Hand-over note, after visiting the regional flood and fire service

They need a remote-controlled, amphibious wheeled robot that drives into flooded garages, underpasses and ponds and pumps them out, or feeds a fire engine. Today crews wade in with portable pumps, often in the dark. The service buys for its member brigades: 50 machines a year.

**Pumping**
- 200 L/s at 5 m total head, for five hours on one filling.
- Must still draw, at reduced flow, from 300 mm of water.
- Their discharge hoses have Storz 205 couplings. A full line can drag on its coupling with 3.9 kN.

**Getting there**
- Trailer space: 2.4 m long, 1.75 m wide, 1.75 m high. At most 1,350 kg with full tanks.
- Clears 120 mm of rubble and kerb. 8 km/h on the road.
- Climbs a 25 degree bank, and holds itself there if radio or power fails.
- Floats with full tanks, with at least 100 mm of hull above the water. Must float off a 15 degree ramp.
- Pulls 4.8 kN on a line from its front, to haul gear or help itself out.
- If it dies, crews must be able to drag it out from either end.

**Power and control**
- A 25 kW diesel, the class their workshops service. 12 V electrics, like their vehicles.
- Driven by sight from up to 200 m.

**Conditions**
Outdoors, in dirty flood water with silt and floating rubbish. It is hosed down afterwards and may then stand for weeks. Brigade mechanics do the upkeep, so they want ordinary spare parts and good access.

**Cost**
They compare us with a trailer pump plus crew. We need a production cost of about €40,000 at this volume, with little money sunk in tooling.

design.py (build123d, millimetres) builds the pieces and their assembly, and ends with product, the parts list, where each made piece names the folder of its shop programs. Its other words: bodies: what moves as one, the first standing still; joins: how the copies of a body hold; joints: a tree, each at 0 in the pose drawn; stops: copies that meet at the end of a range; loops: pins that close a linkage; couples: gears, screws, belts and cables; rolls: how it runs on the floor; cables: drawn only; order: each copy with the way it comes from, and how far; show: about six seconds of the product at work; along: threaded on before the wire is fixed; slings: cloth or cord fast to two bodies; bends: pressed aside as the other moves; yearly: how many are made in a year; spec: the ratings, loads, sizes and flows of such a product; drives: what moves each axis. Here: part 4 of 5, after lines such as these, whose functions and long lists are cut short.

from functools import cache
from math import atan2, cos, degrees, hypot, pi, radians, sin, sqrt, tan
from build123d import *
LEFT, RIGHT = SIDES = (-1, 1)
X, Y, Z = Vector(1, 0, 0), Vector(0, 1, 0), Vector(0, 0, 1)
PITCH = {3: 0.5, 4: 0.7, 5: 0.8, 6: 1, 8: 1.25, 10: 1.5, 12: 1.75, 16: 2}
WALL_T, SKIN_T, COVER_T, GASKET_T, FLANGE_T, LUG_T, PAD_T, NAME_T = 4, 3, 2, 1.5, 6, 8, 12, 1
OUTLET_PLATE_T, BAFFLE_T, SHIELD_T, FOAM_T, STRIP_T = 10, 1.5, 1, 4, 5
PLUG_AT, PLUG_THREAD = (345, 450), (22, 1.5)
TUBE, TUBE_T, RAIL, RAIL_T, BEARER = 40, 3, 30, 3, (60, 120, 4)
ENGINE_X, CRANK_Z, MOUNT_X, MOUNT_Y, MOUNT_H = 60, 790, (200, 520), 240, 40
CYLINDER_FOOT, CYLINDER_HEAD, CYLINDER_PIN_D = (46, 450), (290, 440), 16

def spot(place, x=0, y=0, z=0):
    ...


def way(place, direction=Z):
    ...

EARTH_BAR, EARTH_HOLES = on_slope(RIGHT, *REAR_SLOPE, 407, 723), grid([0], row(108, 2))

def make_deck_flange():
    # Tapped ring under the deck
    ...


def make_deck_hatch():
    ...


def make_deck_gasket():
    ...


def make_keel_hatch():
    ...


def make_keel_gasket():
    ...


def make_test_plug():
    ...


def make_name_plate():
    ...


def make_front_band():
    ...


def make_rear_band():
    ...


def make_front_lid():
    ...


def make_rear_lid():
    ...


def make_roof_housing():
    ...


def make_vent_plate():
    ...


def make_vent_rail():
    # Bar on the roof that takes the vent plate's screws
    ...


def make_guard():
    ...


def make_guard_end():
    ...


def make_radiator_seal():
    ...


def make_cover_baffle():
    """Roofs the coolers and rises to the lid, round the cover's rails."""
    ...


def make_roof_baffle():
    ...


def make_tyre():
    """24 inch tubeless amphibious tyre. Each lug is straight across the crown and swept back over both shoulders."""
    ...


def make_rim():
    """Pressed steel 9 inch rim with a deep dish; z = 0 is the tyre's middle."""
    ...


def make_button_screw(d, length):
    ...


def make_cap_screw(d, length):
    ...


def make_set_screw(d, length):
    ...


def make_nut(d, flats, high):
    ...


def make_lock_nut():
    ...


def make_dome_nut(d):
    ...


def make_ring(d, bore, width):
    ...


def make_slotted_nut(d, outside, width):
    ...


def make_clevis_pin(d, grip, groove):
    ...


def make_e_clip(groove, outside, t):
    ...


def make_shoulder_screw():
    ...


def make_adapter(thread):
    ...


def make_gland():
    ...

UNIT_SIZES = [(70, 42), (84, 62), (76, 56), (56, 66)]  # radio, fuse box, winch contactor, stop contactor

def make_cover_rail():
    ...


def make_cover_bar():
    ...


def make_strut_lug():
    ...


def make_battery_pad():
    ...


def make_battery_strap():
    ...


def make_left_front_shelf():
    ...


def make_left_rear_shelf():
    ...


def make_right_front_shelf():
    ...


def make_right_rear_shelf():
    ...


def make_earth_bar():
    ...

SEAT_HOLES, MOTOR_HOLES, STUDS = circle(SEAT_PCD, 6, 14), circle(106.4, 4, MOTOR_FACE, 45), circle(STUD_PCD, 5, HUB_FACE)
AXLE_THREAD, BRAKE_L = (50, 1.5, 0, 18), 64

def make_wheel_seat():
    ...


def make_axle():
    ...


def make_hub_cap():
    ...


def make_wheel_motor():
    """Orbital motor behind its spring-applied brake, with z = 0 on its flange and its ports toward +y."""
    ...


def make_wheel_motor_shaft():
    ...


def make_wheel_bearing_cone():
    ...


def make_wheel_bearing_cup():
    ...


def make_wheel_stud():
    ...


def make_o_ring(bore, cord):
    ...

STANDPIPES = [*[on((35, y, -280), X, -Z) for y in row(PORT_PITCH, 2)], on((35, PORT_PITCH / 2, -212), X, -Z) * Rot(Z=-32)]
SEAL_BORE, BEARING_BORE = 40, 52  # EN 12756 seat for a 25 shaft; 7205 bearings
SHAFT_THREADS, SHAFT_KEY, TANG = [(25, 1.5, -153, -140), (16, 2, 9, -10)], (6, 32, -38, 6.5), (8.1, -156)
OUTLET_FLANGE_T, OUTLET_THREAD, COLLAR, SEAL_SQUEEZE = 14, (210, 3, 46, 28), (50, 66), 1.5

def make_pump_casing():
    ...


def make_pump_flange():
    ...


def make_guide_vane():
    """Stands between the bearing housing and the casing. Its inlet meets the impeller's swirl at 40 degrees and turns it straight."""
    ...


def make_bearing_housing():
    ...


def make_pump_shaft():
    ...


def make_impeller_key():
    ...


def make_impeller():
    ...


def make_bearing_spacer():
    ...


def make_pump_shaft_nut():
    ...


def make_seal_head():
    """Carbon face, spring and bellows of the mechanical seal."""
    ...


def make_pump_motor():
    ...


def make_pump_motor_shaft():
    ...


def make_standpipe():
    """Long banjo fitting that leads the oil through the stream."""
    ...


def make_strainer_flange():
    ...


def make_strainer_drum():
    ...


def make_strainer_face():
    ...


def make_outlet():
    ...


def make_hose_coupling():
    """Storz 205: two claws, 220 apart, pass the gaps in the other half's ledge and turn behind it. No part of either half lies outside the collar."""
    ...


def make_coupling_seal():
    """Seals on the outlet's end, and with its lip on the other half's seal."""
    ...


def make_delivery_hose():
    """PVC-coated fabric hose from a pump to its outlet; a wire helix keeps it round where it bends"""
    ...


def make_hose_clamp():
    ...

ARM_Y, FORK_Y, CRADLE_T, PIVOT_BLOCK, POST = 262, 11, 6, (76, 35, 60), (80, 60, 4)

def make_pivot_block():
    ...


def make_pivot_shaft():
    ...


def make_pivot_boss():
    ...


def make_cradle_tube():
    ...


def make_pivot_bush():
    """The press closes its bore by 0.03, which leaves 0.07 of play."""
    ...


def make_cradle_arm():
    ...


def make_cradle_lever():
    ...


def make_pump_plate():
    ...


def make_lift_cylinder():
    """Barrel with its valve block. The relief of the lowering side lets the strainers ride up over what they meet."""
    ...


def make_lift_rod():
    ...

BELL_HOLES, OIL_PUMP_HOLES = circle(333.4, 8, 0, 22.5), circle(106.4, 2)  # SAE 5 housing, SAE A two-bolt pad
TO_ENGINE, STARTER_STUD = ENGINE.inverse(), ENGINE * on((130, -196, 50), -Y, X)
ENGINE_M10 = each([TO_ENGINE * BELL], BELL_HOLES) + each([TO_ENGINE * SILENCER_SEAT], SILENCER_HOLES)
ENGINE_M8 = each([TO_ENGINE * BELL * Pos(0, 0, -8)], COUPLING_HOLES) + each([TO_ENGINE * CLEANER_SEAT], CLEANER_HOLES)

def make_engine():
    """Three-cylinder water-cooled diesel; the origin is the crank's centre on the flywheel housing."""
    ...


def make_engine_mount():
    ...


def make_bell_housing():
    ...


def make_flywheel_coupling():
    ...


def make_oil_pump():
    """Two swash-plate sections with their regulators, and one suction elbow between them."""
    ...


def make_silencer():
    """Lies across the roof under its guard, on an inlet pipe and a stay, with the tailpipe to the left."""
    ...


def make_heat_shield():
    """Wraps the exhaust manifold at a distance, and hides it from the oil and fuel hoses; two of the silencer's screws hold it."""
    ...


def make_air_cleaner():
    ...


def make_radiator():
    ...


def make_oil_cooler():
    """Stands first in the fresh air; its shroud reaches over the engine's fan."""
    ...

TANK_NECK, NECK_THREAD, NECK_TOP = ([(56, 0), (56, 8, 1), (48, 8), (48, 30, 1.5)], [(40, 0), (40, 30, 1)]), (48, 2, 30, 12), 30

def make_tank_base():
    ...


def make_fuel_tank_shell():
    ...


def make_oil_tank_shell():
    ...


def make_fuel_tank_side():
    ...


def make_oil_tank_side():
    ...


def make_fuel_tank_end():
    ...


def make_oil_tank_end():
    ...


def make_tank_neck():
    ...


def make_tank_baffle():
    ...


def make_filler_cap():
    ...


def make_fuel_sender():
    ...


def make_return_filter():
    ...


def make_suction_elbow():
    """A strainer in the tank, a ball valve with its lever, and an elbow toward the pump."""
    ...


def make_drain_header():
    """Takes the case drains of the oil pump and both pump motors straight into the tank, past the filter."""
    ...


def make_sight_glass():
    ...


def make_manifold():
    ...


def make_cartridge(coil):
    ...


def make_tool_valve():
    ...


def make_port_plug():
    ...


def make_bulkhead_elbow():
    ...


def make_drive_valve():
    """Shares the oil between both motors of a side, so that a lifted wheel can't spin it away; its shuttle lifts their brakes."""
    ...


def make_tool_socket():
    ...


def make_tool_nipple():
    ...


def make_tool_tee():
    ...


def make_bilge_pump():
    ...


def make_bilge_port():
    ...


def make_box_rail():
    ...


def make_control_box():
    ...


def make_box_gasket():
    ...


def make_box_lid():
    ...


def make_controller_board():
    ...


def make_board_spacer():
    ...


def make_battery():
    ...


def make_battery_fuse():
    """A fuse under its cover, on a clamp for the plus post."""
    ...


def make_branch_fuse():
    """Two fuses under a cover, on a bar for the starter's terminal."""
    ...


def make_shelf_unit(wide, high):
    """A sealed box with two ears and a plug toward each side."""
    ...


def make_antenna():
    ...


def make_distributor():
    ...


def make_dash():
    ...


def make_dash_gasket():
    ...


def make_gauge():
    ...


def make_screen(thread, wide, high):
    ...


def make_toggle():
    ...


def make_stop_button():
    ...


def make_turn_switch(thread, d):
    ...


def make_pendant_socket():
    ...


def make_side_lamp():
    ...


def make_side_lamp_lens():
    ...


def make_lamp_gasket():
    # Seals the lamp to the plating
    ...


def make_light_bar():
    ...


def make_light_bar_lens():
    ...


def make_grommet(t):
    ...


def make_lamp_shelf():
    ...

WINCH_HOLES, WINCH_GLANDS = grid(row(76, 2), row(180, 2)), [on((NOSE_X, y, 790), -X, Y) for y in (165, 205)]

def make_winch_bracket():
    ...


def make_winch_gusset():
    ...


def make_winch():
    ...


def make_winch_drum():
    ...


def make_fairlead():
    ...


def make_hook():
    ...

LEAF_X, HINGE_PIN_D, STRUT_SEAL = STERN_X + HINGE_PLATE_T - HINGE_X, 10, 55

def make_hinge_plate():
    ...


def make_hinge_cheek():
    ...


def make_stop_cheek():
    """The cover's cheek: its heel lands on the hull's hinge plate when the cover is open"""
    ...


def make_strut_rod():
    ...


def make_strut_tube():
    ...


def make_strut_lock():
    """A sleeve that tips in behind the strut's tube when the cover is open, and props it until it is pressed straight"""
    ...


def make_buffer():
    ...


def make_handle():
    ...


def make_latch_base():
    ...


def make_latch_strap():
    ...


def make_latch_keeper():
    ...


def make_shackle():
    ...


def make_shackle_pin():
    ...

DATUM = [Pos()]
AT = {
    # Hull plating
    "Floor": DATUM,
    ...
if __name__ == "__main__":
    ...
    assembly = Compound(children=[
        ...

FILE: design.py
        *[place * piece for piece in [make_deck_gasket()] for place in AT["Deck gasket"]],  # Deck gasket
        *[place * piece for piece in [make_deck_hatch()] for place in AT["Deck hatch"]],  # Deck hatch
        *[place * piece for piece in [make_keel_gasket()] for place in AT["Keel gasket"]],  # Keel gasket
        *[place * piece for piece in [make_keel_hatch()] for place in AT["Keel hatch"]],  # Keel hatch
        *[place * piece for piece in [make_button_screw(5, 14)] for place in AT["Hatch screw"]],  # Hatch screw
        *[place * piece for piece in [make_test_plug()] for place in AT["Test plug"]],  # Test plug
        *[place * piece for piece in [make_ring(34, PLUG_THREAD[0], PAD_T)] for place in AT["Plug boss"]],  # Plug boss
        AT["Name plate"][0] * make_name_plate(),  # Name plate-1
        *[place * piece for piece in [make_button_screw(3, 8)] for place in AT["Name plate screw"]],  # Name plate screw
        *[place * piece for piece in [make_shackle()] for place in AT["Shackle"]],  # Shackle
        *[place * piece for piece in [make_shackle_pin()] for place in AT["Shackle pin"]],  # Shackle pin
        *[place * piece for piece in [make_wheel_seat()] for place in AT["Wheel seat"]],  # Wheel seat
        *[place * piece for piece in [make_o_ring(131, 3)] for place in AT["Seat O-ring"]],  # Seat O-ring
        *[place * piece for piece in [make_cap_screw(10, 25)] for place in AT["Seat screw"]],  # Seat screw
        *[place * piece for piece in [make_wheel_bearing_cup()] for place in AT["Wheel bearing cup"]],  # Wheel bearing cup
        *[place * piece for piece in [make_wheel_bearing_cone()] for place in AT["Wheel bearing cone"]],  # Wheel bearing cone
        *[place * piece for piece in [make_ring(85.3, 60, 8)] for place in AT["Axle seal"]],  # Axle seal
        *[place * piece for piece in [make_axle()] for place in AT["Axle"]],  # Axle
        *[place * piece for piece in [make_slotted_nut(50, 70, 11)] for place in AT["Axle nut"]],  # Axle nut
        *[place * piece for piece in [make_hub_cap()] for place in AT["Hub cap"]],  # Hub cap
        *[place * piece for piece in [make_wheel_motor()] for place in AT["Wheel motor"]],  # Wheel motor
        *[place * piece for piece in [make_wheel_motor_shaft()] for place in AT["Wheel motor shaft"]],  # Wheel motor shaft
        *[place * piece for piece in [make_cap_screw(12, 80)] for place in AT["Wheel motor screw"]],  # Wheel motor screw
        *[place * piece for piece in [make_rim()] for place in AT["Rim"]],  # Rim
        *[place * piece for piece in [make_tyre()] for place in AT["Tyre"]],  # Tyre
        *[place * piece for piece in [make_wheel_stud()] for place in AT["Wheel stud"]],  # Wheel stud
        *[place * piece for piece in [make_dome_nut(12)] for place in AT["Wheel nut"]],  # Wheel nut
        *[place * piece for piece in [make_pump_casing()] for place in AT["Pump casing"]],  # Pump casing
        *[place * piece for piece in [make_pump_flange()] for place in AT["Pump flange"]],  # Pump flange
        *[place * piece for piece in [make_guide_vane()] for place in AT["Guide vane"]],  # Guide vane
        *[place * piece for piece in [make_bearing_housing()] for place in AT["Bearing housing"]],  # Bearing housing
        *[place * piece for piece in [make_pump_shaft()] for place in AT["Pump shaft"]],  # Pump shaft
        *[place * piece for piece in [make_ring(52, 33.7, 15)] for place in AT["Pump bearing outer"]],  # Pump bearing outer
        *[place * piece for piece in [make_ring(33.6, 25, 15)] for place in AT["Pump bearing inner"]],  # Pump bearing inner
        *[place * piece for piece in [make_pump_shaft_nut()] for place in AT["Pump shaft nut"]],  # Pump shaft nut
        *[place * piece for piece in [make_bearing_spacer()] for place in AT["Bearing spacer"]],  # Bearing spacer
        *[place * piece for piece in [make_ring(SEAL_BORE + 0.3, 26, 10)] for place in AT["Seal seat"]],  # Seal seat
        *[place * piece for piece in [make_seal_head()] for place in AT["Seal head"]],  # Seal head
        *[place * piece for piece in [make_impeller_key()] for place in AT["Impeller key"]],  # Impeller key
        *[place * piece for piece in [make_impeller()] for place in AT["Impeller"]],  # Impeller
        *[place * piece for piece in [make_ring(30, 17, 3)] for place in AT["Impeller washer"]],  # Impeller washer
        *[place * piece for piece in [make_dome_nut(16)] for place in AT["Impeller nut"]],  # Impeller nut
        *[place * piece for piece in [make_pump_motor()] for place in AT["Pump motor"]],  # Pump motor
        *[place * piece for piece in [make_pump_motor_shaft()] for place in AT["Pump motor shaft"]],  # Pump motor shaft
        *[place * piece for piece in [make_o_ring(59, 2)] for place in AT["Motor O-ring"]],  # Motor O-ring
        *[place * piece for piece in [make_cap_screw(8, 25)] for place in AT["Pump motor screw"]],  # Pump motor screw
        *[place * piece for piece in [make_standpipe()] for place in AT["Standpipe"]],  # Standpipe
        *[place * piece for piece in [make_ring(20.5, 17.5, 14)] for place in AT["Standpipe grommet"]],  # Standpipe grommet
        *[place * piece for piece in [make_strainer_flange()] for place in AT["Strainer flange"]],  # Strainer flange
        *[place * piece for piece in [make_strainer_drum()] for place in AT["Strainer drum"]],  # Strainer drum
        *[place * piece for piece in [make_strainer_face()] for place in AT["Strainer face"]],  # Strainer face
        *[place * piece for piece in [make_cap_screw(8, 22)] for place in AT["Pump screw"]],  # Pump screw
        *[place * piece for piece in [make_outlet()] for place in AT["Outlet"]],  # Outlet
        *[place * piece for piece in [make_hose_coupling()] for place in AT["Hose coupling"]],  # Hose coupling
        *[place * piece for piece in [make_coupling_seal()] for place in AT["Coupling seal"]],  # Coupling seal
        *[place * piece for piece in [make_cap_screw(8, 25)] for place in AT["Outlet screw"]],  # Outlet screw
        *[place * piece for piece in [make_delivery_hose()] for place in AT["Delivery hose"]],  # Delivery hose
        *[place * piece for piece in [make_hose_clamp()] for place in AT["Hose clamp"]],  # Hose clamp
        *[place * piece for piece in [make_pivot_shaft()] for place in AT["Pivot shaft"]],  # Pivot shaft
        *[place * piece for piece in [make_pivot_block()] for place in AT["Pivot block"]],  # Pivot block
        *[place * piece for piece in [make_cap_screw(10, 70)] for place in AT["Pivot screw"]],  # Pivot screw
        *[place * piece for piece in [make_set_screw(8, 16)] for place in AT["Pivot set screw"]],  # Pivot set screw
        AT["Cradle tube"][0] * make_cradle_tube(),  # Cradle tube-1
        *[place * piece for piece in [make_pivot_boss()] for place in AT["Pivot boss"]],  # Pivot boss
        *[place * piece for piece in [make_pivot_bush()] for place in AT["Pivot bush"]],  # Pivot bush
        *[place * piece for piece in [make_cradle_arm()] for place in AT["Cradle arm"]],  # Cradle arm
        *[place * piece for piece in [make_cradle_lever()] for place in AT["Cradle lever"]],  # Cradle lever
        AT["Pump plate"][0] * make_pump_plate(),  # Pump plate-1
        AT["Lift cylinder"][0] * make_lift_cylinder(),  # Lift cylinder-1
        AT["Lift rod"][0] * make_lift_rod(),  # Lift rod-1
        *[place * piece for piece in [make_clevis_pin(CYLINDER_PIN_D, 2 * (FORK_Y + LUG_T) + 1, 12)] for place in AT["Cylinder pin"]],  # Cylinder pin
        *[place * piece for piece in [make_e_clip(12, 23, 1.3)] for place in AT["Cylinder pin clip"]],  # Cylinder pin clip
        *[place * piece for piece in [make_engine_mount()] for place in AT["Engine mount"]],  # Engine mount
        AT["Engine"][0] * make_engine(),  # Engine-1
        *[place * piece for piece in [make_lock_nut()] for place in AT["Engine nut"]],  # Engine nut
        AT["Flywheel coupling"][0] * make_flywheel_coupling(),  # Flywheel coupling-1
        *[place * piece for piece in [make_cap_screw(8, 20)] for place in AT["Coupling screw"]],  # Coupling screw
        AT["Bell housing"][0] * make_bell_housing(),  # Bell housing-1
        *[place * piece for piece in [make_cap_screw(10, 25)] for place in AT["Bell screw"]],  # Bell screw
        AT["Oil pump"][0] * make_oil_pump(),  # Oil pump-1
        *[place * piece for piece in [make_cap_screw(10, 30)] for place in AT["Oil pump screw"]],  # Oil pump screw
        AT["Silencer"][0] * make_silencer(),  # Silencer-1
        AT["Heat shield"][0] * make_heat_shield(),  # Heat shield-1
        *[place * piece for piece in [make_cap_screw(10, 25)] for place in AT["Silencer screw"]],  # Silencer screw
        AT["Air cleaner"][0] * make_air_cleaner(),  # Air cleaner-1
        *[place * piece for piece in [make_cap_screw(8, 20)] for place in AT["Air cleaner screw"]],  # Air cleaner screw
        AT["Radiator"][0] * make_radiator(),  # Radiator-1
        AT["Radiator seal"][0] * make_radiator_seal(),  # Radiator seal-1
        AT["Oil cooler"][0] * make_oil_cooler(),  # Oil cooler-1
        *[place * piece for piece in [make_cap_screw(8, 20)] for place in AT["Cooler screw"]],  # Cooler screw
        *[place * piece for piece in [make_tank_base()] for place in AT["Tank base"]],  # Tank base
        AT["Fuel tank shell"][0] * make_fuel_tank_shell(),  # Fuel tank shell-1
        AT["Oil tank shell"][0] * make_oil_tank_shell(),  # Oil tank shell-1
        *[place * piece for piece in [make_fuel_tank_end()] for place in AT["Fuel tank end"]],  # Fuel tank end
        *[place * piece for piece in [make_oil_tank_end()] for place in AT["Oil tank end"]],  # Oil tank end
        AT["Fuel tank side"][0] * make_fuel_tank_side(),  # Fuel tank side-1
        AT["Oil tank side"][0] * make_oil_tank_side(),  # Oil tank side-1
        *[place * piece for piece in [make_tank_baffle()] for place in AT["Tank baffle"]],  # Tank baffle
        *[place * piece for piece in [make_tank_neck()] for place in AT["Tank neck"]],  # Tank neck
        AT["Tank flange"][0] * make_deck_flange(),  # Tank flange-1
        AT["Tank gasket"][0] * make_deck_gasket(),  # Tank gasket-1
        AT["Tank lid"][0] * make_deck_hatch(),  # Tank lid-1
        *[place * piece for piece in [make_button_screw(5, 14)] for place in AT["Tank lid screw"]],  # Tank lid screw
        *[place * piece for piece in [make_ring(34, PLUG_THREAD[0], PAD_T)] for place in AT["Drain boss"]],  # Drain boss
        *[place * piece for piece in [make_test_plug()] for place in AT["Drain plug"]],  # Drain plug
        AT["Sight glass"][0] * make_sight_glass(),  # Sight glass-1
        *[place * piece for piece in [make_cap_screw(8, 20)] for place in AT["Tank screw"]],  # Tank screw
        *[place * piece for piece in [make_filler_cap()] for place in AT["Filler cap"]],  # Filler cap
        AT["Fuel sender"][0] * make_fuel_sender(),  # Fuel sender-1
        AT["Return filter"][0] * make_return_filter(),  # Return filter-1
        AT["Suction elbow"][0] * make_suction_elbow(),  # Suction elbow-1
        AT["Drain header"][0] * make_drain_header(),  # Drain header-1
        AT["Manifold"][0] * make_manifold(),  # Manifold-1
        *[place * piece for piece in [make_cap_screw(8, 80)] for place in AT["Manifold screw"]],  # Manifold screw
        *[place * piece for piece in [make_cartridge(86)] for place in AT["Directional valve"]],  # Directional valve
        *[place * piece for piece in [make_cartridge(0)] for place in AT["Relief valve"]],  # Relief valve
        *[place * piece for piece in [make_adapter(18)] for place in AT["Port adapter"]],  # Port adapter
        AT["Tool valve"][0] * make_tool_valve(),  # Tool valve-1
        *[place * piece for piece in [make_adapter(22)] for place in AT["Main adapter"]],  # Main adapter
        AT["Port plug"][0] * make_port_plug(),  # Port plug-1
        *[place * piece for piece in [make_bulkhead_elbow()] for place in AT["Bulkhead elbow"]],  # Bulkhead elbow
        *[place * piece for piece in [make_nut(20, 26, 6)] for place in AT["Bulkhead nut"]],  # Bulkhead nut
        *[place * piece for piece in [make_drive_valve()] for place in AT["Drive valve"]],  # Drive valve
        *[place * piece for piece in [make_cap_screw(6, 55)] for place in AT["Drive valve screw"]],  # Drive valve screw
        *[place * piece for piece in [make_tool_socket()] for place in AT["Tool socket"]],  # Tool socket
        *[place * piece for piece in [make_tool_nipple()] for place in AT["Tool nipple"]],  # Tool nipple
        *[place * piece for piece in [make_nut(22, 27, 6)] for place in AT["Coupler nut"]],  # Coupler nut
        *[place * piece for piece in [make_tool_tee()] for place in AT["Tool tee"]],  # Tool tee
        *[place * piece for piece in [make_bilge_pump()] for place in AT["Bilge pump"]],  # Bilge pump
        *[place * piece for piece in [make_button_screw(6, 12)] for place in AT["Bilge pump screw"]],  # Bilge pump screw
        *[place * piece for piece in [make_bilge_port()] for place in AT["Bilge port"]],  # Bilge port
        *[place * piece for piece in [make_nut(33, 44, 10)] for place in AT["Bilge port nut"]],  # Bilge port nut
        AT["Battery"][0] * make_battery(),  # Battery-1
        *[place * piece for piece in [make_battery_pad()] for place in AT["Battery pad"]],  # Battery pad
        AT["Battery strap"][0] * make_battery_strap(),  # Battery strap-1
        *[place * piece for piece in [make_button_screw(6, 14)] for place in AT["Strap screw"]],  # Strap screw
        AT["Battery fuse"][0] * make_battery_fuse(),  # Battery fuse-1
        AT["Branch fuse"][0] * make_branch_fuse(),  # Branch fuse-1
        AT["Terminal nut"][0] * make_nut(8, 13, 6.8),  # Terminal nut-1
        AT["Left front shelf"][0] * make_left_front_shelf(),  # Left front shelf-1
        AT["Left rear shelf"][0] * make_left_rear_shelf(),  # Left rear shelf-1
        AT["Right front shelf"][0] * make_right_front_shelf(),  # Right front shelf-1
        AT["Right rear shelf"][0] * make_right_rear_shelf(),  # Right rear shelf-1
        AT["Earth bar"][0] * make_earth_bar(),  # Earth bar-1
        *[place * piece for piece in [make_button_screw(6, 14)] for place in AT["Arch screw"]],  # Arch screw
        AT["Radio receiver"][0] * make_shelf_unit(*UNIT_SIZES[0]),  # Radio receiver-1
        AT["Fuse box"][0] * make_shelf_unit(*UNIT_SIZES[1]),  # Fuse box-1
        AT["Winch contactor"][0] * make_shelf_unit(*UNIT_SIZES[2]),  # Winch contactor-1
        AT["Stop contactor"][0] * make_shelf_unit(*UNIT_SIZES[3]),  # Stop contactor-1
        *[place * piece for piece in [make_button_screw(5, 14)] for place in AT["Unit screw"]],  # Unit screw
        AT["Antenna"][0] * make_antenna(),  # Antenna-1
        AT["Distributor"][0] * make_distributor(),  # Distributor-1
        *[place * piece for piece in [make_cap_screw(5, 25)] for place in AT["Distributor screw"]],  # Distributor screw
        *[place * piece for piece in [make_box_rail()] for place in AT["Box rail"]],  # Box rail
        AT["Control box"][0] * make_control_box(),  # Control box-1
        *[place * piece for piece in [make_cap_screw(6, 25)] for place in AT["Box screw"]],  # Box screw
        *[place * piece for piece in [make_board_spacer()] for place in AT["Board spacer"]],  # Board spacer
        AT["Controller board"][0] * make_controller_board(),  # Controller board-1
        *[place * piece for piece in [make_cap_screw(3, 6)] for place in AT["Board screw"]],  # Board screw
        AT["Box gasket"][0] * make_box_gasket(),  # Box gasket-1
        AT["Box lid"][0] * make_box_lid(),  # Box lid-1
        *[place * piece for piece in [make_cap_screw(4, 12)] for place in AT["Box lid screw"]],  # Box lid screw
        *[place * piece for piece in [make_gland()] for place in AT["Gland"]],  # Gland
        AT["Dash gasket"][0] * make_dash_gasket(),  # Dash gasket-1
        AT["Dash"][0] * make_dash(),  # Dash-1
        AT["Display"][0] * make_screen(52, 80, 76),  # Display-1
        *[place * piece for piece in [make_gauge()] for place in AT["Gauge"]],  # Gauge
        AT["Isolator"][0] * make_turn_switch(52, 76),  # Isolator-1
        *[place * piece for piece in [make_slotted_nut(52, 66, 8)] for place in AT["Gauge nut"]],  # Gauge nut
        *[place * piece for piece in [make_toggle()] for place in AT["Toggle switch"]],  # Toggle switch
        *[place * piece for piece in [make_nut(12, 18, 6)] for place in AT["Toggle nut"]],  # Toggle nut
        AT["Hour meter"][0] * make_screen(22, 40, 28),  # Hour meter-1
        AT["Stop button"][0] * make_stop_button(),  # Stop button-1
        AT["Key switch"][0] * make_turn_switch(22, 36),  # Key switch-1
        AT["Pendant socket"][0] * make_pendant_socket(),  # Pendant socket-1
        *[place * piece for piece in [make_nut(22, 27, 6)] for place in AT["Switch nut"]],  # Switch nut
        *[place * piece for piece in [make_lamp_gasket()] for place in AT["Lamp gasket"]],  # Lamp gasket
        *[place * piece for piece in [make_side_lamp()] for place in AT["Side lamp"]],  # Side lamp
        *[place * piece for piece in [make_side_lamp_lens()] for place in AT["Side lamp lens"]],  # Side lamp lens
        *[place * piece for piece in [make_button_screw(3, 10)] for place in AT["Lamp screw"]],  # Lamp screw
        *[place * piece for piece in [make_light_bar()] for place in AT["Light bar"]],  # Light bar
        *[place * piece for piece in [make_light_bar_lens()] for place in AT["Light bar lens"]],  # Light bar lens
        *[place * piece for piece in [make_button_screw(5, 12)] for place in AT["Light bar screw"]],  # Light bar screw
        AT["Winch bracket"][0] * make_winch_bracket(),  # Winch bracket-1
        AT["Winch gusset"][0] * make_winch_gusset(),  # Winch gusset-1
        *[place * piece for piece in [make_cap_screw(10, 20)] for place in AT["Bracket screw"]],  # Bracket screw
        AT["Winch"][0] * make_winch(),  # Winch-1
        AT["Winch drum"][0] * make_winch_drum(),  # Winch drum-1
        *[place * piece for piece in [make_cap_screw(8, 20)] for place in AT["Winch screw"]],  # Winch screw
        AT["Fairlead"][0] * make_fairlead(),  # Fairlead-1
        *[place * piece for piece in [make_button_screw(8, 16)] for place in AT["Fairlead screw"]],  # Fairlead screw
        *[place * piece for piece in [make_nut(8, 13, 6.8)] for place in AT["Fairlead nut"]],  # Fairlead nut
        AT["Hook"][0] * make_hook(),  # Hook-1
        AT["Front band"][0] * make_front_band(),  # Front band-1
        AT["Rear band"][0] * make_rear_band(),  # Rear band-1
        AT["Front lid"][0] * make_front_lid(),  # Front lid-1
        AT["Rear lid"][0] * make_rear_lid(),  # Rear lid-1
        *[place * piece for piece in [make_cover_rail()] for place in AT["Cover rail"]],  # Cover rail
        AT["Cover bar"][0] * make_cover_bar(),  # Cover bar-1
        *[place * piece for piece in [make_strut_lug()] for place in AT["Strut lug"]],  # Strut lug
        AT["Lamp shelf"][0] * make_lamp_shelf(),  # Lamp shelf-1
        AT["Cover baffle"][0] * make_cover_baffle(),  # Cover baffle-1
        *[place * piece for piece in [make_handle()] for place in AT["Handle"]],  # Handle
        AT["Roof housing"][0] * make_roof_housing(),  # Roof housing-1
        AT["Roof baffle"][0] * make_roof_baffle(),  # Roof baffle-1
        *[place * piece for piece in [make_button_screw(5, 10)] for place in AT["Roof screw"]],  # Roof screw
        *[place * piece for piece in [make_vent_rail()] for place in AT["Vent rail"]],  # Vent rail
        AT["Vent plate"][0] * make_vent_plate(),  # Vent plate-1
        AT["Guard"][0] * make_guard(),  # Guard-1
        *[place * piece for piece in [make_guard_end()] for place in AT["Guard end"]],  # Guard end
        *[place * piece for piece in [make_button_screw(4, 10)] for place in AT["Vent screw"]],  # Vent screw
        *[place * piece for piece in [make_hinge_plate()] for place in AT["Hinge plate"]],  # Hinge plate
        *[place * piece for piece in [make_hinge_cheek()] for place in AT["Hinge cheek"]],  # Hinge cheek
        *[place * piece for piece in [make_stop_cheek()] for place in AT["Stop cheek"]],  # Stop cheek
        *[place * piece for piece in [make_button_screw(8, 16)] for place in AT["Hinge screw"]],  # Hinge screw
        *[place * piece for piece in [make_clevis_pin(HINGE_PIN_D, 51, 8)] for place in AT["Hinge pin"]],  # Hinge pin
        *[place * piece for piece in [make_e_clip(8, 16, 1)] for place in AT["Hinge pin clip"]],  # Hinge pin clip
        *[place * piece for piece in [make_buffer()] for place in AT["Buffer"]],  # Buffer
        *[place * piece for piece in [make_strut_rod()] for place in AT["Strut rod"]],  # Strut rod
        *[place * piece for piece in [make_strut_tube()] for place in AT["Strut tube"]],  # Strut tube
        AT["Strut lock"][0] * make_strut_lock(),  # Strut lock-1
        *[place * piece for piece in [make_shoulder_screw()] for place in AT["Strut screw"]],  # Strut screw
        *[place * piece for piece in [make_latch_base()] for place in AT["Latch base"]],  # Latch base
        *[place * piece for piece in [make_latch_strap()] for place in AT["Latch strap"]],  # Latch strap
        *[place * piece for piece in [make_latch_keeper()] for place in AT["Latch keeper"]],  # Latch keeper
        *[place * piece for piece in [make_button_screw(5, 14)] for place in AT["Latch screw"]],  # Latch screw
        *[place * piece for piece in [make_button_screw(5, 12)] for place in AT["Keeper screw"]],  # Keeper screw
        *[place * piece for piece in [make_nut(5, 8, 4.7)] for place in AT["Keeper nut"]],  # Keeper nut
        *[place * piece for piece in [make_nut(5, 8, 4.7)] for place in AT["Roof nut"]],  # Roof nut
        *[place * piece for piece in [make_nut(5, 8, 4.7)] for place in AT["Light bar nut"]],  # Light bar nut
        AT["Lid grommet"][0] * make_grommet(COVER_T),  # Lid grommet-1
        *[place * piece for piece in [make_grommet(BAFFLE_T)] for place in AT["Baffle grommet"]],  # Baffle grommet
    ])


# ---------------------------------------------------------------- The product

STEEL, DC01, STAINLESS, ALUMINIUM, EPDM = "mild steel S235", "steel DC01", "stainless steel 304", "aluminium 6061-T6", "rubber EPDM"
TEAL, BLACK, GREY, RUBBER, PLASTIC, ZINC = "#35d6c6 paint", "#15171c paint", "dark grey paint", "black rubber", "black plastic", "zinc steel"
BRIGHT = "stainless steel"
# The axle's forging and the pump shaft's bar are quenched and tempered to 600 MPa of yield before they are turned
AXLE_STEEL, SHAFT_STEEL = "alloy steel 42CrMo4", "stainless steel 420"

# Units that are sold in one piece and have a moving or a second part
WHEEL = "tubeless amphibious tyre 24 x 10-9 on a steel rim 9 x 8.5, offset -17, 5 x 114.3"
WHEEL_MOTOR = "hydraulic orbital motor 250 cm3, 260 bar, 860 N m, with spring-applied disc brake 1000 N m, SAE A flange, splined shaft"
WHEEL_BEARING, PUMP_BEARING = "tapered roller bearing 32010", "angular-contact ball bearing 7205"
PUMP_MOTOR = "hydraulic in-line piston motor 10 cm3, 260 bar, 38 N m, 3600 rpm, with case drain and anti-cavitation checks, tang shaft"
PUMP_SEAL = "mechanical shaft seal 25, EN 12756, silicon carbide faces, seat in a rubber cup"
RAM = "hydraulic cylinder 32 / 16 x 43 with pilot checks, restrictors and port reliefs of 140 bar (raising) and 30 bar (lowering)"
STORZ = "Storz 205 hose coupling, lugs 220 apart, female thread M210x3, with its seal"
WINCH = "electric winch 12 V 750 W, 4.8 kN, planetary gear motor 150:1 with brake and suppressor"
STRUT, LATCH = "gas spring 850 N, 10 / 22, the left one with a locking tube", "rubber draw latch"
SIDE_LAMP, LIGHT_BAR = "LED side lamp 12 V 3 W, IP67", "LED light bar 12 V 36 W, IP67"


def made(folder, material, finish, **more):
    return {"folder": folder, "material": material, "finish": finish, **more}


def bought(what, material, finish, grams, **more):
    return {"bought": what, "material": material, "finish": finish, "grams": grams, **more}


# Every screw is set with medium-strength thread lock, which also seals the threads that run through the plating.
# Solid rubber gaskets are drawn at their free thickness; their screws are drawn up until they are squeezed by a fifth
def standard(what, finish=BRIGHT):
    return {"bought": what, "finish": finish}


def male(d, z0, z1, pitch=None, places=DATUM, outside=True):
    return [{"male": outside, "d": d, "pitch": pitch or PITCH[d], "from": spot(p, z=z0), "to": spot(p, z=z1)} for p in places]


def female(d, z0, z1, pitch=None, places=DATUM):
    return male(d, z0, z1, pitch, places, False)


def rivet_nut(d, wall):
    return bought(f"knurled rivet nut M{d}, small head", "steel", ZINC, d - 3, set=True, threads=female(d, -wall - 2, -wall - 2 - d))


def cut_threads(*threads):
    return [t for d, pitch, z0, z1 in threads for t in male(d, z0, z1, pitch)]


PIECES = {
    # Hull plating
    "Floor": made("floor", STEEL, TEAL),
    "Side wall": made("side_wall", STEEL, TEAL),
    "Tunnel wall": made("tunnel_wall", STEEL, TEAL),
    "Motor well": made("motor_well", STEEL, TEAL),
    "Well end": made("well_end", STEEL, TEAL),
    "Keel": made("keel", STEEL, TEAL),
    "Bow": made("bow", STEEL, TEAL),
    "Scoop": made("scoop", STEEL, TEAL),
    "Left scoop side": made("left_scoop_side", STEEL, TEAL),
    "Right scoop side": made("right_scoop_side", STEEL, TEAL),
    "Stern": made("stern", STEEL, TEAL),
    "Quarter": made("quarter", STEEL, TEAL),
    "Pod half": made("pod_half", STEEL, TEAL),
    "Left front arch": made("left_front_arch", STEEL, TEAL),
    "Right front arch": made("right_front_arch", STEEL, TEAL),
    "Left rear arch": made("left_rear_arch", STEEL, TEAL),
    "Right rear arch": made("right_rear_arch", STEEL, TEAL),
    "Left side body": made("left_side_body", STEEL, TEAL),
    "Right side body": made("right_side_body", STEEL, TEAL),
    "Left cheek": made("left_cheek", STEEL, TEAL),
    "Right cheek": made("right_cheek", STEEL, TEAL),
    "Panel flange": made("panel_flange", STEEL, TEAL),
    "Keel flange": made("keel_flange", STEEL, TEAL),
    "Deck flange": made("deck_flange", STEEL, TEAL),
    "Dash flange": made("dash_flange", STEEL, TEAL),
    "Lifting lug": made("lifting_lug", STEEL, TEAL),
    "Tow lug": made("tow_lug", STEEL, TEAL),
    "Outlet plate": made("outlet_plate", STEEL, TEAL),
    "Outlet beam": made("outlet_beam", STEEL, TEAL),
    "Hose saddle": made("hose_saddle", STEEL, TEAL),
    # Frame
    "Cross member": made("cross_member", STEEL, TEAL),

    "Tank bearer": made("tank_bearer", STEEL, TEAL),
    "Cooler bearer": made("cooler_bearer", STEEL, TEAL),
    "Engine bearer": made("engine_bearer", STEEL, TEAL),
    "Left rim rail": made("left_rim_rail", STEEL, TEAL),
    "Right rim rail": made("right_rim_rail", STEEL, TEAL),
    "Wheel pad": made("wheel_pad", STEEL, TEAL),
    "Wheel doubler": made("wheel_doubler", STEEL, TEAL),
    "Deck backing": made("backing_plate", STEEL, TEAL),
    "Keel backing": made("backing_plate", STEEL, TEAL),
    "Handle backing": made("backing_plate", STEEL, BLACK),
    "Pivot post": made("pivot_post", STEEL, TEAL),
    "Pivot pad": made("pivot_pad", STEEL, TEAL),
    "Cylinder lug": made("cylinder_lug", STEEL, TEAL),
    "Manifold pad": made("manifold_pad", STEEL, TEAL),
    "Mount pad": made("mount_pad", STEEL, TEAL),
    "Winch doubler": made("winch_doubler", STEEL, TEAL),
    "Hinge doubler": made("hinge_doubler", STEEL, TEAL),
    "Strut boss": made("strut_boss", STEEL, TEAL),
    "Battery tray": made("battery_tray", STEEL, TEAL),
    "Air baffle": made("air_baffle", DC01, TEAL),
    "Tank rivet nut": rivet_nut(8, TUBE_T),
    "Cooler rivet nut": rivet_nut(8, TUBE_T),
    "Mount rivet nut": rivet_nut(10, BEARER[2]),
    "Rail rivet nut": rivet_nut(6, RAIL_T),
    "Distributor rivet nut": rivet_nut(5, RAIL_T),
    "Box rivet nut": rivet_nut(6, RAIL_T),
    "Tray rivet nut": rivet_nut(6, SKIN_T),
    "Deck rivet nut": rivet_nut(5, SKIN_T),
    "Shelf rivet nut": rivet_nut(6, SKIN_T),
    "Unit rivet nut": rivet_nut(5, SKIN_T),
    # Panels, hatches and outside fittings
    "Panel gasket": made("panel_gasket", "foam", RUBBER),
    "Side panel": made("side_panel", STEEL, TEAL),
    "Panel screw": standard("ISO7380 M6x12", TEAL),
    "Deck gasket": made("deck_gasket", EPDM, RUBBER),
    "Deck hatch": made("deck_hatch", STEEL, TEAL),
    "Keel gasket": made("keel_gasket", EPDM, RUBBER),
    "Keel hatch": made("keel_hatch", STEEL, TEAL),
    "Hatch screw": standard("ISO7380 M5x14", TEAL),
    "Test plug": bought("blanking screw M22x1.5 with bonded seal", "steel", TEAL, 65, threads=male(PLUG_THREAD[0], 0, -14, PLUG_THREAD[1])),
    "Plug boss": bought("weld boss M22x1.5", STEEL, TEAL, 55, threads=female(PLUG_THREAD[0], 0, PAD_T, PLUG_THREAD[1])),
    "Name plate": made("name_plate", STAINLESS, BRIGHT),
    "Name plate screw": standard("ISO7380 M3x8"),
    "Shackle": bought("bow shackle 10, 1 t", "steel", BLACK, 130, threads=female(12, -8, -20)),
    "Shackle pin": bought("shackle pin M12", "steel", BLACK, 50, threads=male(12, -6, -21)),
    # Wheel units
    "Wheel seat": made("wheel_seat", "ductile iron", BLACK),
    "Seat O-ring": standard("ORING 131x3", RUBBER),
    "Seat screw": standard("ISO4762 M10x25", ZINC),
    "Wheel bearing cup": bought(WHEEL_BEARING, "steel", "steel", 130),
    "Wheel bearing cone": bought(WHEEL_BEARING, "steel", "steel", 240),
    "Axle seal": bought("cassette shaft seal 60 x 85 x 8", "rubber NBR", RUBBER, 45),
    "Axle": made("axle", AXLE_STEEL, BLACK, threads=cut_threads(AXLE_THREAD) + female(12, 0, -12, places=STUDS)),
    "Axle nut": bought("self-locking bearing lock nut M50x1.5", "steel", "steel", 130, threads=female(50, 0, 11, 1.5)),
    "Hub cap": made("hub_cap", STEEL, "#2e2925 paint"),
    "Wheel motor": bought(WHEEL_MOTOR, "cast iron", GREY, 13750),
    "Wheel motor shaft": bought(WHEEL_MOTOR, "steel", "steel", 550),
    "Wheel motor screw": standard("ISO4762 M12x80", ZINC),
    "Rim": bought(WHEEL, "steel", BLACK, 5200),
    "Tyre": bought(WHEEL, "rubber", RUBBER, 12000),
    "Wheel stud": standard("ROD M12x30"),
    "Wheel nut": standard("DIN1587 M12"),
    # Water pumps
    "Pump casing": made("pump_casing", STAINLESS, GREY),
    "Pump flange": made("pump_flange", STAINLESS, GREY),
    "Guide vane": made("guide_vane", STAINLESS, GREY),
    "Bearing housing": made("bearing_housing", STAINLESS, GREY),
    "Pump shaft": made("pump_shaft", SHAFT_STEEL, BRIGHT, threads=cut_threads(*SHAFT_THREADS)),
    "Pump bearing outer": bought(PUMP_BEARING, "steel", "steel", 85),
    "Pump bearing inner": bought(PUMP_BEARING, "steel", "steel", 45),
    "Pump shaft nut": bought("self-locking bearing lock nut M25x1.5", "steel", "steel", 28, threads=female(25, 0, 7, 1.5)),
    "Bearing spacer": made("bearing_spacer", STAINLESS, BRIGHT),
    "Seal seat": bought(PUMP_SEAL, "rubber NBR", GREY, 20),
    "Seal head": bought(PUMP_SEAL, STAINLESS, BRIGHT, 70),
    "Impeller key": bought("parallel key DIN 6885 A 6 x 6 x 32", STAINLESS, BRIGHT, 9),
    "Impeller": made("impeller", STAINLESS, BRIGHT),
    "Impeller washer": standard("ISO7089 M16"),
    "Impeller nut": standard("DIN1587 M16"),
    "Pump motor": bought(PUMP_MOTOR, STAINLESS, BRIGHT, 4400, threads=female(16, 0, -14, 1.5, STANDPIPES)),
    "Pump motor shaft": bought(PUMP_MOTOR, "steel", "steel", 110),
    "Motor O-ring": standard("ORING 59x2", RUBBER),
    "Pump motor screw": standard("ISO4762 M8x25"),
    "Standpipe": bought("long banjo fitting M16x1.5", STAINLESS, BRIGHT, 190, threads=male(16, 0, -12, 1.5)),
    "Standpipe grommet": bought("rubber sleeve 18 x 20 x 14", "rubber NBR", RUBBER, 2),
    "Strainer flange": made("strainer_flange", STAINLESS, GREY),
    "Strainer drum": made("strainer_drum", STAINLESS, GREY),
    "Strainer face": made("strainer_face", STAINLESS, GREY),
    "Pump screw": standard("ISO4762 M8x22"),
    "Outlet": made("outlet", ALUMINIUM, "aluminium", threads=cut_threads(OUTLET_THREAD)),
    "Hose coupling": bought(STORZ, "aluminium", "aluminium", 1100, threads=female(OUTLET_THREAD[0], 30, OUTLET_THREAD[2], OUTLET_THREAD[1])),
    "Coupling seal": bought(STORZ, "rubber NBR", RUBBER, 110),
    "Outlet screw": standard("ISO4762 M8x25"),
    "Delivery hose": bought("PVC-coated fabric hose DN200 with steel wire helix, 2 bar, bend radius 300", "fabric", RUBBER, 3200),
    "Hose clamp": bought("T-bolt band clamp 194-206, band 24 x 0.8", STAINLESS, BRIGHT, 180, flexible=True),
    # Pump lift
    "Pivot shaft": made("pivot_shaft", STAINLESS, BRIGHT),
    "Pivot block": made("pivot_block", STEEL, BLACK),
    "Pivot screw": standard("ISO4762 M10x70"),
    "Pivot set screw": standard("ISO4026 M8x16"),
    "Cradle tube": made("cradle_tube", STEEL, BLACK),
    "Pivot boss": made("pivot_boss", STEEL, BLACK),
    "Pivot bush": bought("flanged bronze bush 25 x 30 x 34", "bronze", "bronze", 80),
    "Cradle arm": made("cradle_arm", STEEL, BLACK),
    "Cradle lever": made("cradle_lever", STEEL, BLACK),
    "Pump plate": made("pump_plate", STEEL, BLACK),
    "Lift cylinder": bought(RAM, "steel", BLACK, 1900),
    "Lift rod": bought(RAM, "steel", "chrome", 420),
    "Cylinder pin": bought("grooved clevis pin 16 x 44", STAINLESS, BRIGHT, 80),
    "Cylinder pin clip": standard("DIN6799 12"),
    # Engine bay
    "Engine mount": bought("rubber bobbin mount 56 x 40, M10", "steel", RUBBER, 230, threads=male(10, 0, -27) + male(10, MOUNT_H, MOUNT_H + 27)),
    "Engine": bought("diesel engine 25 kW at 3000 rpm, with starter, 12 V 55 A alternator, stop solenoid and senders", "cast iron", GREY, 155000,
        threads=female(10, 0, -22, places=ENGINE_M10) + female(8, 0, -18, places=ENGINE_M8) + male(8, 0, 14, places=[TO_ENGINE * STARTER_STUD])),
    "Engine nut": standard("ISO7040 M10", ZINC),
    "Flywheel coupling": bought("flexible flywheel coupling SAE 6.5, 19 keyed bore", "steel", "steel", 2200),
    "Coupling screw": standard("ISO4762 M8x20", ZINC),
    "Bell housing": bought("bell housing SAE 5 to SAE A", "aluminium", "aluminium", 3400, threads=female(10, 60, 44, places=OIL_PUMP_HOLES)),
    "Bell screw": standard("ISO4762 M10x25", ZINC),
    "Oil pump": bought("tandem variable piston pump 2 x 16 cm3, stroke coils 12 V 9 W, cut-off 260 bar, power limiter 22.5 kW, SAE A",
        "cast iron", GREY, 21000),
    "Oil pump screw": standard("ISO4762 M10x30", ZINC),
    "Silencer": bought("exhaust silencer 130 x 400 with lagged inlet pipe", "steel", "#3a3330 paint", 6000),
    "Heat shield": made("heat_shield", STAINLESS, BRIGHT),
    "Silencer screw": standard("ISO4762 M10x25", ZINC),
    "Air cleaner": bought("dry air cleaner 120 on its bracket", "steel", PLASTIC, 1800),
    "Air cleaner screw": standard("ISO4762 M8x20", ZINC),
    "Radiator": bought("coolant radiator 500 x 540 with legs", "aluminium", BLACK, 12000),
    "Radiator seal": bought("self-adhesive EPDM foam strip 15 x 5", "foam", RUBBER, 25),
    "Oil cooler": bought("oil cooler 500 x 440, 8 kW, with fan shroud, legs and thermostatic bypass", "aluminium", "aluminium", 10000),
    "Cooler screw": standard("ISO4762 M8x20", ZINC),
    # Tanks and oil circuit
    "Tank base": made("tank_base", STEEL, GREY),
    "Fuel tank shell": made("fuel_tank_shell", STEEL, GREY),
    "Oil tank shell": made("oil_tank_shell", STEEL, GREY),
    "Fuel tank end": made("fuel_tank_end", STEEL, GREY),
    "Oil tank end": made("oil_tank_end", STEEL, GREY),
    "Fuel tank side": made("fuel_tank_side", STEEL, GREY),
    "Oil tank side": made("oil_tank_side", STEEL, GREY),
    "Tank baffle": made("tank_baffle", STEEL, GREY),
    "Tank neck": made("tank_neck", STEEL, GREY, threads=cut_threads(NECK_THREAD)),
    "Tank flange": made("deck_flange", STEEL, GREY),
    "Tank gasket": made("tank_gasket", "rubber NBR", RUBBER),
    "Tank lid": made("deck_hatch", STEEL, GREY),
    "Tank lid screw": standard("ISO7380 M5x14"),
    "Drain boss": bought("weld boss M22x1.5", STEEL, GREY, 55, threads=female(PLUG_THREAD[0], 0, PAD_T, PLUG_THREAD[1])),
    "Drain plug": bought("blanking screw M22x1.5 with bonded seal", "steel", ZINC, 65, threads=male(PLUG_THREAD[0], 0, -14, PLUG_THREAD[1])),
    "Sight glass": bought("oil level sight plug M22x1.5 with bonded seal", "brass", "brass", 40, threads=male(PLUG_THREAD[0], 0, -12, PLUG_THREAD[1])),
    "Tank screw": standard("ISO4762 M8x20", ZINC),
    "Filler cap": bought("vented filler cap M48x2 with anti-spill float", "PA6", PLASTIC, 90, threads=female(48, -14, 0, 2)),
    "Fuel sender": bought("fuel pick-up with return and level sender 10-180 ohm", STAINLESS, BRIGHT, 600, threads=female(48, -14, 0, 2)),
    "Return filter": bought("tank-top return filter 100 L/min with temperature sender", "aluminium", "aluminium", 1200,
        threads=female(48, -14, 0, 2)),
    "Suction elbow": bought("suction ball valve DN40 with strainer and swivel hose elbow, M48x2", "steel", ZINC, 1600,
        threads=female(48, -14, 0, 2)),
    "Drain header": bought("three-way drain fitting with swivel nut M48x2", "steel", ZINC, 600, threads=female(48, -14, 0, 2)),
    "Manifold": made("manifold", "aluminium 7075-T6", "aluminium"),
    "Manifold screw": standard("ISO4762 M8x80", ZINC),
    "Directional valve": bought("proportional 4/3 solenoid cartridge valve 12 V 18 W, 50 L/min, 350 bar", "steel", BLACK, 750,
        threads=male(22, 0, -12, 1.5)),
    "Relief valve": bought("relief cartridge valve 280 bar", "steel", BLACK, 250, threads=male(22, 0, -12, 1.5)),
    "Port adapter": bought("hose adapter M18x1.5", "steel", ZINC, 55, threads=male(18, 0, -10, 1.5)),
    "Tool valve": bought("in-line pressure-reducing valve for oil, 140 bar, M18x1.5", "steel", ZINC, 240, threads=male(18, 0, -10, 1.5)),
    "Main adapter": bought("hose adapter M22x1.5", "steel", ZINC, 80, threads=male(22, 0, -10, 1.5)),
    "Port plug": bought("blanking screw M22x1.5", "steel", ZINC, 60, threads=male(22, 0, -10, 1.5)),
    "Bulkhead elbow": bought("bulkhead elbow M20x1.5 with bonded seal", STAINLESS, BRIGHT, 160, threads=male(20, 0, 24, 1.5)),
    "Bulkhead nut": bought("lock nut M20x1.5", STAINLESS, BRIGHT, 14, threads=female(20, 0, 6, 1.5)),
    "Drive valve": bought("hydraulic double counterbalance block with flow divider and brake shuttle, 60 L/min of oil", "steel", ZINC, 2600),
    "Drive valve screw": standard("ISO4762 M6x55", ZINC),
    "Tool socket": bought("hydraulic quick coupler ISO 16028 1/2 inch, female, bulkhead, with bonded seal", "steel", ZINC, 480,
        threads=male(22, 0, -34, 1.5)),
    "Tool nipple": bought("hydraulic quick coupler ISO 16028 1/2 inch, male, bulkhead, with bonded seal", "steel", ZINC, 300,
        threads=male(22, 0, -34, 1.5)),
    "Coupler nut": bought("lock nut M22x1.5", "steel", ZINC, 14, threads=female(22, 0, 6, 1.5)),
    "Tool tee": bought("swivel tee M22x1.5", "steel", ZINC, 190, threads=female(22, 0, 14, 1.5)),
    "Bilge pump": bought("automatic bilge pump 12 V 36 W with float switch", "PA6", "white plastic", 420),
    "Bilge pump screw": standard("ISO7380 M6x12"),
    "Bilge port": bought("through-hull fitting 25 with gasket", "ASA", "white plastic", 45, threads=male(33, 0, -26, 2)),
    "Bilge port nut": bought("backing nut M33x2", "ASA", "white plastic", 10, threads=female(33, 0, 10, 2)),
    # Electrics
    "Battery": bought("AGM starter battery 12 V 80 Ah", "PP", PLASTIC, 22000),
    "Battery pad": bought("self-adhesive rubber strip 40 x 3", EPDM, RUBBER, 45),
    "Battery strap": made("battery_strap", STEEL, BLACK),
    "Strap screw": standard("ISO7380 M6x14"),
    "Battery fuse": bought("terminal fuse 300 A on a battery post clamp, with cover", "brass", "#c0281e plastic", 180),
    "Branch fuse": bought("twin terminal fuse 2 x 80 A for an M8 stud, with cover", "brass", "#c0281e plastic", 120),
    "Terminal nut": standard("ISO4032 M8"),
    "Left front shelf": made("left_front_shelf", STEEL, GREY),
    "Left rear shelf": made("left_rear_shelf", STEEL, GREY),
    "Right front shelf": made("right_front_shelf", STEEL, GREY),
    "Right rear shelf": made("right_rear_shelf", STEEL, GREY),
    "Earth bar": bought("earth bar 126 x 20 x 12, tinned", "brass", "brass", 250, threads=female(6, 0, PAD_T, places=EARTH_HOLES)),
    "Arch screw": bought("sealing button screw M6x14 with an O-ring under its head", STAINLESS, TEAL, 4, threads=male(6, 0, -14)),
    "Radio receiver": bought("radio control receiver 433 MHz 12 V 2 W, RS-485, outside antenna, IP67", "aluminium", PLASTIC, 400),
    "Fuse box": bought("fuse and relay box 12 V 100 A, IP67", "PA6", PLASTIC, 600),
    "Winch contactor": bought("reversing contactor 12 V 150 A with 100 A breaker, IP67", "PA6", PLASTIC, 750),
    "Stop contactor": bought("two-pole stop contactor 12 V 80 A, IP67", "PA6", PLASTIC, 450),
    "Unit screw": standard("ISO7380 M5x14"),
    "Antenna": bought("flat screw-mount antenna 433 MHz with gasket, IP67", "ASA", TEAL, 90, threads=male(20, 0, -14, 1.5)),
    "Distributor": bought("valve lead distributor, 7 x M12, 12 A, IP67", "aluminium", PLASTIC, 350),
    "Distributor screw": standard("ISO4762 M5x25"),
    "Box rail": made("box_rail", STEEL, GREY),
    "Control box": made("control_box", ALUMINIUM, "aluminium"),
    "Box screw": standard("ISO4762 M6x25"),
    "Board spacer": bought("hexagon spacer M3 x 8, male and female", "brass", "brass", 2, threads=male(3, 0, -5) + female(3, 8, 2)),
    "Controller board": made("controller_board", "FR4", "green plastic"),
    "Board screw": standard("ISO4762 M3x6"),
    "Box gasket": made("box_gasket", "rubber NBR", RUBBER),
    "Box lid": made("box_lid", ALUMINIUM, "aluminium"),
    "Box lid screw": standard("ISO4762 M4x12"),
    "Gland": bought("vented cable gland M20x1.5, IP68", "PA6", PLASTIC, 12, threads=male(20, 0, -10, 1.5)),
    "Dash gasket": made("dash_gasket", EPDM, RUBBER),
    "Dash": made("dash", STEEL, BLACK),
    "Display": bought("status display 12 V 2 W, RS-485", "PA6", PLASTIC, 200, threads=male(52, 0, -35, 1.5)),
    "Gauge": bought("52 mm gauge 12 V, RS-485", "PA6", PLASTIC, 120, threads=male(52, 0, -45, 1.5)),
    "Isolator": bought("battery isolator switch 12 V 300 A", "PA6", "#c0281e plastic", 250, threads=male(52, 0, -40, 1.5)),
    "Gauge nut": bought("ring nut M52x1.5", "PA6", PLASTIC, 10, threads=female(52, 0, 8, 1.5)),
    "Toggle switch": bought("sealed toggle switch 12 V 15 A", "steel", PLASTIC, 25, threads=male(12, 0, -24, 1)),
    "Toggle nut": standard("ISO4035 M12x1"),
    "Hour meter": bought("hour meter 12 V", "PA6", PLASTIC, 40, threads=male(22, 0, -35, 1.5)),
    "Stop button": bought("emergency stop button 22, 2 NC, 10 A, IP67", "PA6", "#c0281e plastic", 80, threads=male(22, 0, -45, 1.5)),
    "Key switch": bought("key switch 22, off-on-start, two poles, 12 V 15 A", "steel", "chrome", 70, threads=male(22, 0, -40, 1.5)),
    "Pendant socket": bought("capped socket for the wired pendant, 4 pins, IP67", "PA6", PLASTIC, 30, threads=male(22, 0, -25, 1.5)),
    "Switch nut": bought("lock nut M22x1.5", "steel", ZINC, 14, threads=female(22, 0, 6, 1.5)),
    "Lamp gasket": made("lamp_gasket", EPDM, RUBBER),
    "Side lamp": bought(SIDE_LAMP, "aluminium", PLASTIC, 45),
    "Side lamp lens": bought(SIDE_LAMP, "PC", "#e8e8ec plastic", 15),
    "Lamp screw": standard("ISO7380 M3x10"),
    "Light bar": bought(LIGHT_BAR, "aluminium", BLACK, 700),
    "Light bar lens": bought(LIGHT_BAR, "PC", "#e8e8ec plastic", 40),
    "Light bar screw": standard("ISO7380 M5x12"),
    # Winch
    "Winch bracket": made("winch_bracket", STEEL, BLACK),
    "Winch gusset": made("winch_gusset", STEEL, BLACK),
    "Bracket screw": standard("ISO4762 M10x20", ZINC),
    "Winch": bought(WINCH, "steel", BLACK, 6500, threads=female(8, 0, 18, places=WINCH_HOLES)),
    "Winch drum": bought(WINCH, "steel", GREY, 2400),
    "Winch screw": standard("ISO4762 M8x20", ZINC),
    "Fairlead": bought("roller fairlead", "steel", ZINC, 1100),
    "Fairlead screw": standard("ISO7380 M8x16"),
    "Fairlead nut": standard("ISO4032 M8"),
    "Hook": bought("eye hook 6, 1.1 t", "steel", ZINC, 110),
    # Cover
    "Front band": made("front_band", DC01, BLACK),
    "Rear band": made("rear_band", DC01, BLACK),
    "Front lid": made("front_lid", DC01, BLACK),
    "Rear lid": made("rear_lid", DC01, BLACK),
    "Cover rail": made("cover_rail", STEEL, BLACK),
    "Cover bar": made("cover_bar", STEEL, BLACK),
    "Strut lug": made("strut_lug", STEEL, BLACK),
    "Lamp shelf": made("lamp_shelf", STEEL, BLACK),
    "Cover baffle": made("cover_baffle", DC01, BLACK),
    "Handle": made("handle", STEEL, BLACK),
    "Roof housing": made("roof_housing", DC01, TEAL),
    "Roof baffle": made("roof_baffle", DC01, TEAL),
    "Roof screw": standard("ISO7380 M5x10"),
    "Vent rail": made("vent_rail", STEEL, TEAL),
    "Vent plate": made("vent_plate", DC01, BLACK),
    "Guard": made("guard", DC01, BLACK),
    "Guard end": made("guard_end", DC01, BLACK),
    "Vent screw": standard("ISO7380 M4x10"),
    "Hinge plate": made("hinge_plate", STEEL, BLACK),
    "Hinge cheek": made("hinge_cheek", STEEL, BLACK),
    "Stop cheek": made("stop_cheek", STEEL, BLACK),
    "Hinge screw": standard("ISO7380 M8x16"),
    "Hinge pin": bought("grooved clevis pin 10 x 56", STAINLESS, BRIGHT, 40),
    "Hinge pin clip": standard("DIN6799 8"),
    "Buffer": bought("rubber buffer 22 x 20, M6 stud", "rubber", RUBBER, 18, threads=male(6, 0, -15)),
    "Strut rod": bought(STRUT, "steel", "chrome", 300),
    "Strut tube": bought(STRUT, "steel", BLACK, 350),
    "Strut lock": bought(STRUT, "steel", "#c0281e paint", 190),
    "Strut screw": bought("shoulder screw ISO 7379 10 x 12 M8, thread lock", "steel", ZINC, 22, threads=male(8, 0, -13)),
    "Latch base": bought(LATCH, "steel", BLACK, 90),
    "Latch strap": bought(LATCH, EPDM, RUBBER, 110),
    "Latch keeper": bought("keeper for a rubber draw latch", "steel", BLACK, 60),
    "Latch screw": standard("ISO7380 M5x14"),
    "Keeper screw": standard("ISO7380 M5x12"),
    "Keeper nut": standard("ISO4032 M5"),
    "Roof nut": standard("ISO4032 M5"),
    "Light bar nut": standard("ISO4032 M5"),
    "Lid grommet": bought("cable grommet 16 x 2", EPDM, RUBBER, 1),
    "Baffle grommet": bought("cable grommet 16 x 1.5", EPDM, RUBBER, 1),
}


def copies(*names):
    """All copies of these pieces; a name with a number stands for itself."""
    return [c for n in names for c in ([f"{n}-{k + 1}" for k in range(len(AT[n]))] if n in AT else [n])]


def share(k, of, *names):
    """The copies that belong to unit k of several like units."""
    return [c for n in names for c in copies(n)[k * len(AT[n]) // of:(k + 1) * len(AT[n]) // of]]


def joined(kind, name, *others):
    """Joins the copies of one piece to those of others, dealt out evenly."""
    return [[a[k * len(a) // n], b[k * len(b) // n], kind]
            for other in others for a, b in [(copies(name), copies(other))] for n in [max(len(a), len(b))] for k in range(n)]


def place_of(copy):
    name, _, k = copy.rpartition("-")
    return AT[name][int(k) - 1]


def put(side, travel, *names):
    """One step for each piece, from this side."""
    return [{"put": copies(n), "from": Vector(side), "travel": travel} for n in names]


def axial(travel, *names, local=Z):
    """Steps that bring each copy in along its own axis; like copies that come the same way share a step."""
    steps = {}
    for c in copies(*names):
        steps.setdefault((c.rpartition("-")[0], *(round(v, 6) + 0.0 for v in way(place_of(c), local))), []).append(c)
    return [{"put": some, "from": key[1:], "travel": travel} for key, some in steps.items()]


def inward(travel, *names, rise=0):
    """Steps that bring the left half of the copies from the left and the others from the right; a negative travel, from midships."""
    return [{"put": share(k, 2, n), "from": (Y * s * (1 if travel > 0 else -1) + Z * rise).normalized(), "travel": abs(travel)}
            for n in names for k, s in enumerate(SIDES)]


def unit(travel, *names, local=Z):
    """Steps that bring in the parts of each bought unit together."""
    return [{"put": parts, "from": way(place_of(parts[0]), local), "travel": travel} for parts in zip(*map(copies, names))]


def group(name, steps, side, travel):
    return [{"group": name, "steps": steps}, {"put": ["@" + name], "from": Vector(side), "travel": travel}]


def hinge(name, on_body, place, axis=Y, **more):
    return {"name": name, "type": "hinge", "on": on_body, "moves": name, "at": spot(place), "axis": axis, **more}


HANDS, CHEEKS = ("left", "right"), copies("Hinge cheek", "Stop cheek")
WHEEL_NAMES = [f"{hand} {end} wheel" for hand in HANDS for end in ("front", "rear")]
SHELVES = [f"{hand.title()} {end} shelf" for hand in HANDS for end in ("front", "rear")]

BODIES = {
    "hull": ["Floor-1"],
    **{name: share(k, 4, "Axle", "Wheel bearing cone", "Axle nut", "Hub cap", "Wheel motor shaft", "Rim", "Tyre", "Wheel stud", "Wheel nut")
       for k, name in enumerate(WHEEL_NAMES)},
    "pump lift": copies("Cradle tube", "Pivot boss", "Pivot bush", "Cradle arm", "Cradle lever", "Pump plate", "Pump casing", "Pump flange", "Guide vane",
                        "Bearing housing", "Pump bearing outer", "Bearing spacer", "Seal seat", "Pump motor", "Pump motor screw", "Standpipe",
                        "Standpipe grommet", "Strainer flange", "Strainer drum", "Strainer face", "Pump screw", "Hose clamp-2", "Hose clamp-4",
                        "Cylinder pin-2", "Cylinder pin clip-2", "Motor O-ring"),
    "lift cylinder": ["Lift cylinder-1"], "lift rod": ["Lift rod-1"], "winch": ["Winch drum-1"], "hook": ["Hook-1"],
    **{f"{hand} impeller": share(k, 2, "Pump shaft", "Pump bearing inner", "Pump shaft nut", "Seal head", "Impeller key", "Impeller",
                                 "Impeller washer", "Impeller nut", "Pump motor shaft") for k, hand in enumerate(HANDS)},
    "cover": copies("Front band", "Rear band", "Front lid", "Rear lid", "Cover rail", "Cover bar", "Strut lug", "Lamp shelf", "Handle",
                    "Roof housing", "Roof screw", "Vent rail", "Vent plate", "Guard", "Guard end", "Vent screw", "Latch keeper", "Keeper screw",
                    "Light bar", "Light bar lens", "Light bar screw", "Stop cheek", "Keeper nut", "Roof nut", "Light bar nut",
                    "Lid grommet", "Handle backing", "Cover baffle", "Roof baffle", "Baffle grommet-2")
    + share(1, 2, "Hinge doubler", "Hinge plate", "Hinge screw", "Strut screw"),
    **{f"{hand} {body}": [f"{piece}-{k + 1}"] for k, hand in enumerate(HANDS)
       for body, piece in (("strut tube", "Strut tube"), ("latch", "Latch strap"))},
    "left strut": ["Strut rod-1", "Strut lock-1"], "right strut": ["Strut rod-2"],
    **{f"shackle {k + 1}": share(k, 4, "Shackle", "Shackle pin") for k in range(4)},
}

# MIG welds in steel, continuous where they keep water out; TIG in stainless steel
JOINS = [
    *joined("weld", "Floor", "Side wall", "Tunnel wall", "Scoop", "Bow", "Stern", "Cross member", "Tank bearer", "Cooler bearer",
            "Cylinder lug", "Pivot post", "Wheel doubler", "Left scoop side", "Right scoop side", "Air baffle"),
    *joined("weld", "Side wall", "Keel", "Bow", "Quarter", "Pod half", "Wheel pad", "Wheel doubler", "Keel backing", "Strut boss", "Plug boss",
            "Air baffle"),
    *joined("weld", "Keel", "Keel flange", "Keel backing", "Wheel doubler", "Pod half"),
